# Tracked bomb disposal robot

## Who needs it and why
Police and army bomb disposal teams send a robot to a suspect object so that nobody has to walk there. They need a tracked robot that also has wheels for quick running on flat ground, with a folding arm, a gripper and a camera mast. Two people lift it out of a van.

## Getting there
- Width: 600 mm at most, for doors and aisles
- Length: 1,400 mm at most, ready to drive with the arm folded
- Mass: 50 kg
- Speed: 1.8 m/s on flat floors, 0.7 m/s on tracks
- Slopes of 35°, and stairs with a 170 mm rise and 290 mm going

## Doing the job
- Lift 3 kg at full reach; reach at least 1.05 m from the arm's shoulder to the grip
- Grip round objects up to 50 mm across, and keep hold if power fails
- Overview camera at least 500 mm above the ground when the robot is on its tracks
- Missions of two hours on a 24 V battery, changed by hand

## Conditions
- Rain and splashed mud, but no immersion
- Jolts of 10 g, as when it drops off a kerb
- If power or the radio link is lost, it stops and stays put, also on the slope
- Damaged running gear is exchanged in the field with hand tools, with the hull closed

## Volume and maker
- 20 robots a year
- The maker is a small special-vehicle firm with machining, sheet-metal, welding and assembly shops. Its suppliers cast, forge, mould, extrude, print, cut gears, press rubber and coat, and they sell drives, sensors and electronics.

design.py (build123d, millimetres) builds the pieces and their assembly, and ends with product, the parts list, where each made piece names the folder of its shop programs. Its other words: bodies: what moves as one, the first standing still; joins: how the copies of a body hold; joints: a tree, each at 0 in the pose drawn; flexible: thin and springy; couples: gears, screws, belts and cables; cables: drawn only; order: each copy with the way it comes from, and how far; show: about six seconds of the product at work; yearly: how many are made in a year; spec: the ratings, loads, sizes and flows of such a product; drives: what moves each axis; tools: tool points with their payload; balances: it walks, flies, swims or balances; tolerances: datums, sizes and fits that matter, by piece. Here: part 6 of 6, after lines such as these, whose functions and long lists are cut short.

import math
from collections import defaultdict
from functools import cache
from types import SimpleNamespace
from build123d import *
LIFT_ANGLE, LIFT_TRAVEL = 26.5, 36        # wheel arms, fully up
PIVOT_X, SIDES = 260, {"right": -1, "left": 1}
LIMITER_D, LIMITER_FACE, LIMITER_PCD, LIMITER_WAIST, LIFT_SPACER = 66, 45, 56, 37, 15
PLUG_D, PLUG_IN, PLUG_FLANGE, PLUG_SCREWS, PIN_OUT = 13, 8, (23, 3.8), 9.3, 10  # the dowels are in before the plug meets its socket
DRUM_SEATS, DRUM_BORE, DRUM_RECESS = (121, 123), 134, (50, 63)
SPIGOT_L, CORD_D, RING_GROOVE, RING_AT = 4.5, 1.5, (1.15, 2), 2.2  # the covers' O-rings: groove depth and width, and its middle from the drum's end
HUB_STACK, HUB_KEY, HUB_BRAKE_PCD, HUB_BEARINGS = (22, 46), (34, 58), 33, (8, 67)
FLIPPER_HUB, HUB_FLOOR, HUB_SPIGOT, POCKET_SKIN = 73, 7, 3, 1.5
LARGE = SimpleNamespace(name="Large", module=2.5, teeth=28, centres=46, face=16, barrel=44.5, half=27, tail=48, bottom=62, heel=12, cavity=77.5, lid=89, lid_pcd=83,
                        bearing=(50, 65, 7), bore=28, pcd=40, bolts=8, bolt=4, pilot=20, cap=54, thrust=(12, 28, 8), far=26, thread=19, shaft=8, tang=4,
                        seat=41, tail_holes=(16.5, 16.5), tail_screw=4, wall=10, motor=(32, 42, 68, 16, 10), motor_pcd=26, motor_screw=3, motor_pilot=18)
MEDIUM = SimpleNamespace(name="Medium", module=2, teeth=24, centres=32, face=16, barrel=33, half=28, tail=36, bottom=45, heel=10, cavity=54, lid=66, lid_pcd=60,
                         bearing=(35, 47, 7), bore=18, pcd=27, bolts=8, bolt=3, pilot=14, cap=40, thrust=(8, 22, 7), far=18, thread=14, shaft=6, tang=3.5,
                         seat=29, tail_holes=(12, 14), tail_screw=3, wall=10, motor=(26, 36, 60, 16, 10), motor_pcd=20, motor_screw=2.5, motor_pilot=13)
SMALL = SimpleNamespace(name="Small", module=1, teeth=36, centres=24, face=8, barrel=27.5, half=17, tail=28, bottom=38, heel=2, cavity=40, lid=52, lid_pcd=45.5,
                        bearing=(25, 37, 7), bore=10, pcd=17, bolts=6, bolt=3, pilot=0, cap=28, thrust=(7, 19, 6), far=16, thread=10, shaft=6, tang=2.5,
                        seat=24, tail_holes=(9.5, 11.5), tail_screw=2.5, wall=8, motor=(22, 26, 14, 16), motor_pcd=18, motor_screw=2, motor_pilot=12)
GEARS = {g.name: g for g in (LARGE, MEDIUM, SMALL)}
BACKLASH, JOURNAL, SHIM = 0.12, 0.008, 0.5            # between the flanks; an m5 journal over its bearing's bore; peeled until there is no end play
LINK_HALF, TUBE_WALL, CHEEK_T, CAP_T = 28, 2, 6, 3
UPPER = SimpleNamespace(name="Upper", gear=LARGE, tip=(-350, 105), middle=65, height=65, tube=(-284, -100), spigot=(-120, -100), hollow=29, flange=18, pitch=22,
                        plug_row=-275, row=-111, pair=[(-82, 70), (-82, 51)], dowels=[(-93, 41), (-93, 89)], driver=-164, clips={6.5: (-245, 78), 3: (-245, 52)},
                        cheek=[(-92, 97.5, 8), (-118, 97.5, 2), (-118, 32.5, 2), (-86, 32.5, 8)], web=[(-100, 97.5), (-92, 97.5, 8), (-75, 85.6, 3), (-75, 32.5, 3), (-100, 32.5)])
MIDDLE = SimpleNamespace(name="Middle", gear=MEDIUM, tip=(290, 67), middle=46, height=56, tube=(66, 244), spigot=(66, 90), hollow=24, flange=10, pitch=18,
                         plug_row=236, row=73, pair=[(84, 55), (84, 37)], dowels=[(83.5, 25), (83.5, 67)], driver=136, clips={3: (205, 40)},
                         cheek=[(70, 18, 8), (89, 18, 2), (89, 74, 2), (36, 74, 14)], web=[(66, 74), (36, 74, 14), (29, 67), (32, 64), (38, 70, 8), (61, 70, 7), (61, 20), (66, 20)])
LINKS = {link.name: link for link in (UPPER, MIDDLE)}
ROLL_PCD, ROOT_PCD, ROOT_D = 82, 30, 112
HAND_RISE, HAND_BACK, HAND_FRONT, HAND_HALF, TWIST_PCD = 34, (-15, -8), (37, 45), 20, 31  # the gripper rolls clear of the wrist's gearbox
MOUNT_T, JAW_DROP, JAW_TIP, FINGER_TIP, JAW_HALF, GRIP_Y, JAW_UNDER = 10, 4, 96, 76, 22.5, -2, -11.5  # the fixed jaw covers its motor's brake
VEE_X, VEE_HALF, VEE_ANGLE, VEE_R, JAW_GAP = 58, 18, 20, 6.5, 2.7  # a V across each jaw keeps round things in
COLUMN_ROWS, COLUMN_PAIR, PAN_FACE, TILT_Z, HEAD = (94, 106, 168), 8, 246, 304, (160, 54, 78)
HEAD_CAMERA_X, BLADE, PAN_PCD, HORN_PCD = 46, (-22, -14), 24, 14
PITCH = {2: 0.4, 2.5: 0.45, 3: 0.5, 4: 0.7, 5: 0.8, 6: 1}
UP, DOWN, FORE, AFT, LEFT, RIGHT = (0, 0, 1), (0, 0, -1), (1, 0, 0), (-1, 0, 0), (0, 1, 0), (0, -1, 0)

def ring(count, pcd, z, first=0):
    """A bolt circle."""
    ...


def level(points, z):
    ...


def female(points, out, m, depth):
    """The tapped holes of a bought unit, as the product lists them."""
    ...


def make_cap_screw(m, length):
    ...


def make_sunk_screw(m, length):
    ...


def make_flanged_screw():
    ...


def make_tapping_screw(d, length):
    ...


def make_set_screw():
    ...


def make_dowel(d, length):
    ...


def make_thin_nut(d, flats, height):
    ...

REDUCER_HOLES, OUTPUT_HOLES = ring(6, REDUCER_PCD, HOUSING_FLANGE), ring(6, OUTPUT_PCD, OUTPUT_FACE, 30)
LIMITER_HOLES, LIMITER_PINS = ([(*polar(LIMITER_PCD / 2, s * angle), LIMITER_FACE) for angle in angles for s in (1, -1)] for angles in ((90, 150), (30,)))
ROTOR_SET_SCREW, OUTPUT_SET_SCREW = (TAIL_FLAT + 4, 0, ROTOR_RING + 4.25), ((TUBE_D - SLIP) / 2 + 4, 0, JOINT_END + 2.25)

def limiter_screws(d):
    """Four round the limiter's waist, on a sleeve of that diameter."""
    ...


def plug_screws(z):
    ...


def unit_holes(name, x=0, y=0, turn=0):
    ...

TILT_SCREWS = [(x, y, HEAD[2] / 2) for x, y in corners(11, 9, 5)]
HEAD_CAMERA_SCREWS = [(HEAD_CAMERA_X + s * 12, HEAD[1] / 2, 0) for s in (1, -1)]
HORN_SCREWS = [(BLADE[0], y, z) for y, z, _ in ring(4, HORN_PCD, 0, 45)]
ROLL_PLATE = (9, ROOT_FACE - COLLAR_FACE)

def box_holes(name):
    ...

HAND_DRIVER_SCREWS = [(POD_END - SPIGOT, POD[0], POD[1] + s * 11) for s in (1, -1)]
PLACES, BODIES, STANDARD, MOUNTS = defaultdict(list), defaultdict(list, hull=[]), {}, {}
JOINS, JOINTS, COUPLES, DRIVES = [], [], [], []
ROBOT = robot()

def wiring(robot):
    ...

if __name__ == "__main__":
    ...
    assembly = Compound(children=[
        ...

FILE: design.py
        *[at * make_cap_screw(5, 16) for at in PLACES["Cap screw M5x16"]],  # Cap screw M5x16
        *[at * make_dowel(3, 40) for at in PLACES["Dowel 3x40"]],  # Dowel 3x40
        *[at * make_dowel(3, 24) for at in PLACES["Dowel 3x24"]],  # Dowel 3x24
        *[at * make_dowel(5, 20) for at in PLACES["Dowel 5x20"]],  # Dowel 5x20
        *[at * make_dowel(3, 32) for at in PLACES["Dowel 3x32"]],  # Dowel 3x32
        *[at * make_dowel(4, 32) for at in PLACES["Dowel 4x32"]],  # Dowel 4x32
        *[at * make_dowel(5, 14) for at in PLACES["Dowel 5x14"]],  # Dowel 5x14
        *[at * make_sunk_screw(5, 14) for at in PLACES["Sunk screw M5x14"]],  # Sunk screw M5x14
        *[at * make_sunk_screw(2, 14) for at in PLACES["Sunk screw M2x14"]],  # Sunk screw M2x14
        *[at * make_sunk_screw(2, 10) for at in PLACES["Sunk screw M2x10"]],  # Sunk screw M2x10
        *[at * make_sunk_screw(2.5, 8) for at in PLACES["Sunk screw M2.5x8"]],  # Sunk screw M2.5x8
        *[at * make_sunk_screw(2.5, 12) for at in PLACES["Sunk screw M2.5x12"]],  # Sunk screw M2.5x12
        *[at * make_sunk_screw(2.5, 16) for at in PLACES["Sunk screw M2.5x16"]],  # Sunk screw M2.5x16
        *[at * make_sunk_screw(3, 8) for at in PLACES["Sunk screw M3x8"]],  # Sunk screw M3x8
        *[at * make_sunk_screw(3, 10) for at in PLACES["Sunk screw M3x10"]],  # Sunk screw M3x10
        *[at * make_sunk_screw(3, 12) for at in PLACES["Sunk screw M3x12"]],  # Sunk screw M3x12
        *[at * make_sunk_screw(3, 16) for at in PLACES["Sunk screw M3x16"]],  # Sunk screw M3x16
        *[at * make_sunk_screw(3, 45) for at in PLACES["Sunk screw M3x45"]],  # Sunk screw M3x45
        *[at * make_sunk_screw(4, 12) for at in PLACES["Sunk screw M4x12"]],  # Sunk screw M4x12
        *[at * make_sunk_screw(4, 16) for at in PLACES["Sunk screw M4x16"]],  # Sunk screw M4x16
        *[at * make_sunk_screw(5, 12) for at in PLACES["Sunk screw M5x12"]],  # Sunk screw M5x12
        *[at * make_sunk_screw(5, 16) for at in PLACES["Sunk screw M5x16"]],  # Sunk screw M5x16
        *[at * make_sunk_screw(5, 20) for at in PLACES["Sunk screw M5x20"]],  # Sunk screw M5x20
        *[at * make_sunk_screw(6, 20) for at in PLACES["Sunk screw M6x20"]],  # Sunk screw M6x20
        *[at * make_tapping_screw(2.2, 9.5) for at in PLACES["Tapping screw 2.2x9.5"]],  # Tapping screw 2.2x9.5
        *[at * make_tapping_screw(2.9, 6.5) for at in PLACES["Tapping screw 2.9x6.5"]],  # Tapping screw 2.9x6.5
        *[at * make_tapping_screw(2.9, 9.5) for at in PLACES["Tapping screw 2.9x9.5"]],  # Tapping screw 2.9x9.5
        *[at * make_tapping_screw(2.9, 19) for at in PLACES["Tapping screw 2.9x19"]],  # Tapping screw 2.9x19
        *[at * make_tapping_screw(3.5, 16) for at in PLACES["Tapping screw 3.5x16"]],  # Tapping screw 3.5x16
        *[at * make_flanged_screw() for at in PLACES["Flanged screw"]],  # Flanged screw
        *[at * make_thin_nut(10, 16, 5) for at in PLACES["Thin nut M10"]],  # Thin nut M10
        *[at * make_thin_nut(20, 30, 10) for at in PLACES["Thin nut M20"]],  # Thin nut M20
        *[at * make_set_screw() for at in PLACES["Set screw"]],  # Set screw
    ])

BLACK, SILVER, BRONZE, GREEN, YELLOW = "#1b1b1d paint", "aluminium", "#8c7b55 paint", "#1f7a5a paint", "#f2b400 paint"
AL, HARD_AL, SHEET_AL = "aluminium 6061-T6", "aluminium 7075-T6", "aluminium 5052-H32"


def made(material, finish, *names):
    return {name: {"folder": name.lower().replace(" ", "_"), "material": material, "finish": finish} for name in names}


def bought(what, finish, material, grams, threads=None):
    return {"bought": what, "finish": finish, "material": material, "grams": grams, **({"threads": threads} if threads else {})}


def stud(length, d=10, pitch=0.75):
    return [{"male": True, "d": d, "pitch": pitch, "from": [0, 0, 0], "to": [0, 0, -length]}]


def unit(name, what, grams):
    return {name: bought(what, "dark grey paint", "aluminium", grams, female(level(unit_holes(name), 0), DOWN, 3, 7.5))}


def gearmotor(name, g, what, grams):
    return {name: bought(what, "steel", "steel", grams, female(ring(4, g.motor_pcd, 0), DOWN, g.motor_screw, 6.5)), f"{name} shaft": bought(what, "steel", "steel", round(g.shaft ** 2 / 9))}


def worm_set(g, worm_grams, wheel_grams):
    """A gear maker's matched pair, with its bores and journals finished to order. Flank pressure at the rated torque by DIN 3996: 520 MPa large, 490 medium, 440 small, of 660 allowed."""
    size = f"module {g.module}, centres {g.centres}"
    holes = [hole for s in (1, -1) for hole in female(ring(g.bolts, g.pcd, s * g.face / 2), (0, 0, s), g.bolt, g.face / 2)] if g.pilot else None
    return {f"{g.name} worm": bought(f"case-hardened and ground worm, one start, {size}", "steel", "steel", worm_grams),
            f"{g.name} worm wheel": bought(f"throated worm wheel in aluminium bronze CuAl10Fe5Ni5, {g.teeth} teeth, {size}", "bronze", "bronze", wheel_grams, holes)}


def bearing(number, what=None, grams=0):
    return {f"Bearing {number} {side} ring": bought(what, "steel", "steel", share * grams) if what else {"bought": f"BEARING {number}"} for side, share in (("outer", 0.6), ("inner", 0.4))}


def dowel_holes(k, *heights):
    """A link's dowels are pressed through cheek and bridge with no play, so their holes are held to a close position."""
    return {"features": [{"at": list(point), "size": "H7", "position": 0.015} for z in heights for point in level(k.dowels, z)]}


REDUCER = "strain wave reducer size 20, 160:1, with crossed roller bearing and lip seal"
JOINT_MOTOR, HUB_MOTOR = "frameless motor 60 x 13, 24 V 100 W", "frameless outer-rotor motor 114 x 24, 24 V 250 W, with Hall sensors and sine encoder"
JOINT_BRAKE, HUB_BRAKE = "spring-applied brake 24 V 6 W, 0.8 N m", "spring-applied friction brake 106 x 18.5 with floating disc, 24 V 17 W to lift and 3 W to hold, 12 N m"
LIMITER_UNIT = "sealed friction torque limiter, set to 140 N m, light alloy body"
ROLL_UNIT, TWIST_UNIT = "hollow-shaft strain wave actuator size 14, 100:1, 24 V 40 W, with brake and encoder", "geared rotary actuator 24 V 15 W with brake and encoder"
PAN_UNIT, TILT_UNIT = "hollow-shaft pan servo 24 V 8 W with brake", "tilt servo 24 V 8 W with brake"

product = {
    "name": "Wheel-leg-track bomb disposal robot",
    "yearly": 20,
    "pieces": {
        **made(AL, BLACK, "Right side plate", "Left side plate", "Bulkhead", "Turret plate", "Joint housing", "Motor drum", "Roller cap", "Idler cap", "Turret flange",
               "Turret rib", "Turret ring", "Turret clamp", "Lift spacer",
               "Upper plug", "Middle plug", "Upper bridge", "Middle bridge", "Roll housing", "Root plate", "Forearm yoke", "Mast foot", "Mast neck",
               *[f"{size} {piece}" for size in GEARS for piece in ("worm housing", "worm lid", "joint cap")]),
        **made(AL, SILVER, "Inner cover", "Outer cover", "Cable tube", "Bearing shield"),
        **made(SHEET_AL, SILVER, "Turret shim"),
        **made(AL, YELLOW, "Rim"),
        **made(AL, BRONZE, "Pod tube", "Forearm beam"),
        **made(SHEET_AL, BRONZE, "Wrist plate"),
        **made("PA12", BRONZE, "Pod head"),
        **made(HARD_AL, BLACK, "Flipper plate", "Mirrored flipper plate", "Flipper hub", "Tension slider", "Wheel arm", "Pedestal", "Upper cheek", "Middle cheek", "Root cheek", "Hand frame", "Gripper mount", "Moving jaw"),
        **made(HARD_AL, SILVER, "Motor axle", "Rotor shaft", "Stub axle", "Drive sleeve", "Fixed jaw", *[f"{size} wheel hub" for size in GEARS]),
        **made("aluminium 6063-T6", BLACK, "Upper tube", "Middle tube", "Mast column"),
        **made(SHEET_AL, BLACK, "Floor", "Shelf", "Battery strap", "Switch panel", "Flipper cover", "Unit rail", "Head face", "Way cover", "Hand lid"),
        **made("acetal (POM)", "black plastic", "Track pulley", "Road roller", "Idler"),
        **made("acetal (POM)", "light grey plastic", "Pulley ring"),
        **made("foam", "black rubber", "Deck gasket", "Rear seam gasket", "Front seam gasket", "Hatch gasket", "Panel gasket", "Skid gasket"),
        **made("rubber NR", "black rubber", "Track", "Jaw pad"),
        **made("PA12", BLACK, "Rear shell", "Middle shell", "Nose shell", "Hatch", "End cap", "Head box"),
        **made("PA12", GREEN, "Wrist cover", "Finger cover", "Jaw shroud"),
        **made("FR4", "green plastic", "Power board"),
        **{name: {"bought": size} for name, size in STANDARD.items()},
        "Thin nut M10": {"bought": "ISO4035 M10x0.75"}, "Thin nut M20": {"bought": "ISO4035 M20x1"},
        "Dowel 5x14": {"bought": STANDARD["Dowel 5x14"], "finish": "blackened steel"}, "Set screw": {"bought": "ISO4026 M3x4"},
        "Insert": {"bought": "INSERT M4x6"}, "Standoff": {"bought": "STANDOFF M3x8"},
        "Flanged screw": bought("flanged button screw ISO 7380-2, M5 x 10", "steel", "steel", 3, stud(10, 5, PITCH[5])),
        "Circlip": {**bought("circlip DIN 471 18 x 1.2", "blackened steel", "spring steel", 1.1), "flexible": True},
        "Rotor circlip": {**bought("circlip DIN 471 16 x 1", "blackened steel", "spring steel", 0.7), "flexible": True},
        "Tube bush": bought("self-lubricating plain bush 12 x 14 x 8", "#d8c878 plastic", "acetal (POM)", 0.5),
        "Bore ring": {**bought("inverted circlip for bores 32 x 1.2", "blackened steel", "spring steel", 2.2), "flexible": True},
        "Wave washer": {**bought("nested wave washer for bearings 22 x 25.8, 2 high, 150 N at 1", "steel", "spring steel", 0.7), "flexible": True},
        "Sleeve washer": bought("large washer ISO 7093 M3", "blackened steel", "steel", 0.35),
        "Axle shim": bought(f"laminated shim ring 18 x 23 x {SHIM}", "brass", "brass", 0.6),
        "Head vent": bought("breather plug 4", "steel", "PA6", 0.2),
        "Hull vent": bought("breather plug 4", "steel", "PA6", 0.2),
        "Turret seal": bought("split lip seal 48 x 58 x 5", "black rubber", "rubber NBR", 4),
        "Window seal": bought("split oval strain relief grommet 34 x 16 for three cables", "black rubber", "rubber EPDM", 2.5),
        "Coil grommet": bought("split oval strain relief grommet 26 x 16 for two cables", "black rubber", "rubber EPDM", 2),
        "Turret coupler": bought("keyed twin coupler, 2 poles 20 A and 4 signal poles, and Ethernet", "black plastic", "PA6", 25),
        **{f"Cable clip {d}": bought(f"P-clip {d}", "black plastic", "PA6", 0.4) for d in UPPER.clips},
        "Axle key": bought("parallel key DIN 6885 A 5 x 5 x 24", "steel", "steel", 4),
        "Grommet": bought("cable grommet 4 x 8", "black rubber", "rubber EPDM", 0.3), "Cord grip": bought("strain relief grommet 3 x 7", "black rubber", "rubber EPDM", 0.4),
        "Root grommet": bought("cable grommet 12 x 16", "black rubber", "rubber EPDM", 0.7), "Jaw grommet": bought("cable sleeve with collar 3 x 4.2", "black rubber", "rubber EPDM", 0.1),
        "Axle seal": bought("lip seal 22 x 28 x 4", "black rubber", "rubber NBR", 2),
        **{name: entry for number in ("6803", "6804", "6901", "6900", "6805") for name, entry in bearing(number).items()},
        **bearing("6810", "sealed ball bearing 6810, 50 x 65 x 7", 52), **bearing("6807", "sealed ball bearing 6807, 35 x 47 x 7", 29),
        **bearing("7001", "angular contact ball bearing 7001, 12 x 28 x 8", 22), **bearing("708", "angular contact ball bearing 708, 8 x 22 x 7", 12),
        **bearing("707", "angular contact ball bearing 707, 7 x 19 x 6", 8), **bearing("RA9008", "sealed crossed roller bearing 90 x 106 x 8, 12 kN static", 120),
        **worm_set(LARGE, 165, 390), **worm_set(MEDIUM, 60, 195), **worm_set(SMALL, 30, 55),
        **{f"{g.name} lid shim": bought(f"laminated shim ring {g.bearing[1] - 4} x {g.bearing[1]} x {SHIM}", "brass", "brass", 1) for g in GEARS.values()},
        **{f"{g.name} shim": bought(f"laminated shim ring {g.thrust[1] - 4} x {g.thrust[1]} x {SHIM}", "brass", "brass", 0.5) for g in GEARS.values()},
        "Circular spline": bought(REDUCER, "steel", "steel", 400),
        "Flexspline": bought(REDUCER, "steel", "steel", 170, female(OUTPUT_HOLES, UP, 5, 11)),
        "Wave generator": bought(REDUCER, "steel", "steel", 70),
        "Joint stator": bought(JOINT_MOTOR, "copper", "steel", 130), "Joint magnet": bought(JOINT_MOTOR, "steel", "steel", 40),
        "Joint brake": bought(JOINT_BRAKE, "blackened steel", "steel", 130), "Joint brake disc": bought(JOINT_BRAKE, "steel", "steel", 20),
        "Rotor ring": bought("magnetic encoder ring 30 x 17 on a hub, incremental", "dark grey plastic", "aluminium", 7, female([(12, 0, ROTOR_SET_SCREW[2])], FORE, 3, 4)),
        "Output ring": bought("magnetic encoder ring 22 x 12 on a hub, absolute", "dark grey plastic", "aluminium", 5, female([(10, 0, OUTPUT_SET_SCREW[2])], FORE, 3, 4)),
        "Joint driver": bought("round servo driver 24 V 15 A, CAN, with encoder heads and brake output", "green plastic", "FR4", 30),
        "Limiter hub": bought(LIMITER_UNIT, "steel", "steel", 120),
        "Torque limiter": bought(LIMITER_UNIT, "black paint", "aluminium", 200, female(LIMITER_HOLES, UP, 5, 10) + [hole for point, out in limiter_screws(LIMITER_D) for hole in female([point], out, 5, 9.5)]),
        "Pivot socket": bought("keyed blind-mate socket, 3 poles 30 A and 10 signal poles", "black plastic", "PA6", 4),
        "Pivot plug": bought("keyed blind-mate flange plug, 3 poles 30 A and 10 signal poles", SILVER, "aluminium", 9, female(plug_screws(LIMITER_FACE + HUB_FLOOR + HUB_SPIGOT), DOWN, 2, PLUG_FLANGE[1])),
        "Angled plug": bought("keyed blind-mate plug with side outlet, 3 poles 30 A and 10 signal poles", "black plastic", "PA6", 7),
        "Hub stator": bought(HUB_MOTOR, "copper", "steel", 780), "Hub magnet ring": bought(HUB_MOTOR, "steel", "steel", 240),
        "Hub brake": bought(HUB_BRAKE, "blackened steel", "steel", 360),
        "Hub brake disc": bought(HUB_BRAKE, "dark grey paint", "aluminium", 40),

        "Brake hub": bought(HUB_BRAKE, SILVER, "aluminium", 25, female(ring(6, HUB_BRAKE_PCD, HUB_BEARINGS[1]), UP, 3, 4.8)),
        **{f"{end} O-ring": {"bought": f"ORING {seat - 2 * CORD_D:g}x{CORD_D}", "material": "rubber NBR"} for end, seat in zip(("Inner", "Outer"), DRUM_SEATS)},
        "Track cord": bought("rubberised aramid cord 0.8, 26 turns of 1041, 20 kN together", "#c8a93a plastic", "fabric", 22),
        "Tyre": bought("airless knobbly tyre 80/65-6.5, 270 x 80, with a foam core", "black rubber", "rubber", 950),
        **gearmotor("Shoulder gearmotor", LARGE, "brushless motor 32, 24 V 100 W, 8300 rpm, with 89:1 gearhead for 8 N m and 12 at peak, brake and multi-turn absolute encoder", 555),
        **gearmotor("Elbow gearmotor", LARGE, "brushless motor 32, 24 V 100 W, 8300 rpm, with 71:1 gearhead for 8 N m and 12 at peak, brake and multi-turn absolute encoder", 555),
        **gearmotor("Third pitch gearmotor", MEDIUM, "brushless motor 26, 24 V 50 W, 8500 rpm, with 71:1 gearhead for 4 N m, brake and multi-turn absolute encoder", 320),
        **gearmotor("Wrist gearmotor", SMALL, "brushless motor 22, 24 V 25 W, 8900 rpm, with 33:1 gearhead for 1.1 N m, brake and multi-turn absolute encoder", 210),
        **gearmotor("Jaw gearmotor", SMALL, "flat brushless motor 22, 24 V 8 W, 7500 rpm, with 84:1 gearhead, Hall sensors and spring-applied brake 0.02 N m", 95),
        "Roll actuator": bought(ROLL_UNIT, "blackened steel", "steel", 470),
        "Roll actuator output": bought(ROLL_UNIT, "steel", "steel", 150, female(ring(6, ROOT_PCD, ROLL_PLATE[0] + 1), UP, 4, 8)),
        "Twist actuator": bought(TWIST_UNIT, SILVER, "aluminium", 150, female(ring(4, TWIST_PCD, 0, 45), UP, 2.5, 6)),
        "Twist actuator shaft": bought(TWIST_UNIT, "steel", "steel", 30, female([(7, 0, 15)], FORE, 4, 14)),
        "Pan servo": bought(PAN_UNIT, BLACK, "aluminium", 190, [hole for s in (1, -1) for hole in female([(0, s * 17.9, COLUMN_ROWS[2])], (0, s, 0), 4, 8)]),
        "Pan servo output": bought(PAN_UNIT, BLACK, "aluminium", 35, female(ring(4, PAN_PCD, PAN_FACE, 45), UP, 3, 8)),
        "Tilt servo": bought(TILT_UNIT, BLACK, "aluminium", 85, female([(x, y, z - 2.5) for x, y, z in TILT_SCREWS], UP, 2.5, 7)),
        "Tilt servo horn": bought(TILT_UNIT, SILVER, "aluminium", 8, female([(BLADE[1], y, z) for _, y, z in HORN_SCREWS], AFT, 2.5, 6)),
        "Battery": bought("lithium-ion pack 24 V 25 Ah with protection board, thermistor, 100 A fuse, charging port on a 10 A fuse and lifting loops", "blue plastic", "ABS", 3200),
        **unit("Hub driver", "two-channel servo driver 24 V 2 x 30 A, CAN, with brake outputs", 150),
        "Link driver": bought("sealed two-channel servo driver 24 V 2 x 15 A, CAN, with brake outputs and base gasket", BLACK, "aluminium", 75),
        **unit("Computer", "fanless computer 12 V 15 W with CAN, Ethernet and video inputs", 220),
        **unit("Contactor", "contactor 24 V 120 A with precharge and mirror contact", 130),
        **unit("Fuse block", "fuse block 100 A with three M6 studs, bus bars, CAN junction and eleven branch fuses", 260),
        **unit("Safety relay", "two-channel safety relay 24 V 2 W with radio stop and reset, two 6 A contacts in series for the brakes, and an off-delayed output", 80),
        **unit("Radio", "mesh radio 12 V 8 W", 70),
        **unit("Balance controller", "motion controller 5 V 1 W with inertial sensor and satellite receiver", 30),
        "Stop button": bought("sealed emergency stop button 24 V 3 A with two break contacts, in a guard", "black plastic", "PA6", 45),
        "Charging socket": bought("sealed charging socket 30 V 10 A with cap", "black plastic", "PA6", 45),
        "Main switch": bought("sealed battery isolator switch 100 A", "black plastic", "PA6", 80),
        "Data antenna": bought("data antenna 900 MHz", "black plastic", "ABS", 20), "Satellite antenna": bought("satellite navigation antenna", SILVER, "ABS", 20),
        "Whip antenna": bought("whip antenna 1.4 GHz", "black plastic", "ABS", 30, stud(12)), "Stub antenna": bought("stub antenna 2.4 GHz", "black plastic", "ABS", 20, stud(12)),
        "Mast plug": bought("sealed panel socket with plug, 12 poles 4 A", "brass", "brass", 20, stud(12)),
        "Blue plug": bought("sealed flange socket with plug, 2 poles 20 A and 4 signal poles", "#1f56d8 plastic", "aluminium", 30),
        "Tether socket": bought("sealed tether socket with dust flap", "black plastic", "PA6", 35, stud(20, 20, 1)),
        "Service socket": bought("sealed Ethernet socket with dust flap", "black plastic", "PA6", 25, stud(20, 20, 1)),
        "Charge gauge": bought("charge gauge 24 V 0.2 W", "#1f56d8 plastic", "ABS", 8, stud(12)),
        "Start button": bought("lit push button 24 V 2 A", "#18b04a plastic", "ABS", 10, stud(18)),
        "Video encoder": bought("video encoder 12 V 3 W, three camera inputs to Ethernet", BLACK, "aluminium", 110, female(box_holes("Video encoder"), LEFT, 3, 7)),
        "Drive camera": bought("camera 12 V 1.5 W, wide angle", "black plastic", "aluminium", 35),
        "Head camera": bought("zoom camera 24 V 4 W", "black plastic", "aluminium", 140, female([(x, y - 2.5, z) for x, y, z in HEAD_CAMERA_SCREWS], LEFT, 3, 7)),
        "Zoom camera": bought("aiming camera 12 V 4 W with laser range finder", BLACK, "aluminium", 160, female(box_holes("Zoom camera"), LEFT, 3, 7)),
        "Hand driver": bought("four-channel servo driver 24 V 4 x 4 A, CAN, with brake outputs and 12 V outlet", "dark grey paint", "aluminium", 60, female(HAND_DRIVER_SCREWS, FORE, 3, 7)),
        "Wrist camera": bought("camera 12 V 1 W", "black plastic", "ABS", 20), "Grip camera": bought("miniature wide-angle camera 12 V 0.5 W with two lamps", "black plastic", "aluminium", 3),
        "Mast lamp": bought("LED work lamp 24 V 5 W", BLACK, "aluminium", 40),
        "Rest buffer": bought("rubber buffer 26 x 16 with M4 stud", "black rubber", "rubber", 12, stud(4.5, 4, PITCH[4])),
    },
    "tolerances": {
        **{f"{k.name} cheek": dowel_holes(k, CHEEK_T / 2) for k in LINKS.values()},
        **{f"{k.name} bridge": dowel_holes(k, LINK_HALF - CHEEK_T, CHEEK_T - LINK_HALF) for k in LINKS.values()},
        "Middle tube": dowel_holes(MIDDLE, LINK_HALF - TUBE_WALL / 2, TUBE_WALL / 2 - LINK_HALF),
    },
    "bodies": dict(BODIES),
    "joins": JOINS,
    "joints": JOINTS,
    "couples": COUPLES,
    "drives": DRIVES,
    "tools": [{"on": "Fixed jaw-1", "at": ROBOT.gripper.point((VEE_X, GRIP_Y, 0)), "payload_kg": 3}],
    "balances": True,
    # Rails: the pack gives 24 V, 100 A at most, through its own fuse and the main switch (9 mm leads, 16 mm2). It is charged through a port of its own, fused at 10 A (6 mm lead, 1.5 mm2).
    #   Drive bus, 24 V, 100 A: contactor with precharge, then the fuse block. The controller keeps the sum under 100 A. CAN and the enable line run in the same cables.
    #     50 A to each of the three hub drivers (9 mm, 6 mm2; 21 A at nameplate, 38 A at peak);
    #     20 A to each pair of lift, rear swing and front swing drivers (7 mm, 2.5 mm2; 18.5 A at peak); 10 A to the turret's driver (5 mm, 1 mm2);
    #     20 A to the arm's trunk (6.5 mm, 2.5 mm2 in PTFE; 338 W and brakes, 16 A); 3 A to the mast's servos; 5 A to the hub brakes (4.3 A to lift, 0.8 A to hold).
    #     The trunk, the turret coupler and the blue plug each carry six conductors: 24 V, 0 V, CAN-H, CAN-L, enable and its return.
    #     A hub motor has three phases of 1.5 mm2 in PTFE (2.2 mm; 12 A, 30 A for seconds) and ten thin cores for sensors and brake (3.5 mm together).
    #     They lie loose from its stator to its plug, and in one 7.5 mm jacket from the socket to the driver.
    #   Logic, 24 V: main switch, a 7 mm lead of 10 mm2, then 7.5 A to the power board, which makes 12 V, 3 A (computer with the drive cameras, radio) and 5 V, 1 A
    #     (balance controller), and feeds safety relay, charge gauge, head camera and lamp. Its outlets have two poles for 24 V, three for 12 V and four for 5 V.
    #   Stop: both contacts of the stop button, and the operator's radio stop on the data antenna, go to the safety relay. At once it takes the drivers' enable away and opens
    #     its two contacts in the hub brakes' feed; it drops the contactor 1 s later, and that coil's lead never leaves the hull. The brakes hang on the drive bus, with no
    #     buffer, so they also fall in if the pack, a fuse, the contactor or a hub driver fails. They are friction brakes: 12 N m a track, against 7.7 on a slope of 40 degrees;
    #     from 0.9 m/s down stairs of 30 degrees they stop the robot in 0.1 m. The start button or the radio resets the relay.
    # Motors with their brakes and encoders: each hub motor on a channel of a hub driver, through its hollow joint and axle; each strain-wave joint on its own round driver;
    #   shoulder and elbow on the link driver on the upper arm's far side, third pitch on the middle arm's; forearm roll, wrist, gripper roll and jaw on the hand driver in the pod,
    #   whose 12 V outlet feeds the video encoder and, through it, aiming camera, wrist camera and grip camera. The encoder's Ethernet cable and the mast's video go to the computer.
    #   Whip and stub antennas, tether and service socket go to the radio, the satellite antenna to the balance controller.
    "cables": wiring(ROBOT),
    "order": ROBOT.hull.steps,
    "show": [
        {"move": {"mast pan": 90, "shoulder": 40, "elbow": 30, "third pitch": -70, "wrist": -60, **{f"{end} {side} track": 360 for end in ("front", "rear") for side in SIDES},
                  "left wheel": 240, "right wheel": 240}, "seconds": 1.5},
        {"move": {"shoulder": 125, "elbow": 95, "third pitch": -135, "wrist": -100, "jaw": 60, "mast tilt": -20, "turret": -15}, "seconds": 1.5},
        {"move": {"gripper roll": 110, "forearm roll": -30}, "seconds": 0.6},
        {"move": {"jaw": 10}, "seconds": 0.6},
        {"move": {"shoulder": 70, "elbow": 60, "third pitch": -80, "turret": 40, "forearm roll": 0, "mast pan": 130, "mast tilt": 10}, "seconds": 1.2},
        {"move": {"front left swing": 55, "front right swing": 55, "rear left swing": -68, "rear right swing": -68, "left lift": -LIFT_TRAVEL, "right lift": -LIFT_TRAVEL}, "seconds": 1.2},
    ],
    "spec": {"grams": 50000, "volts": 24},
}
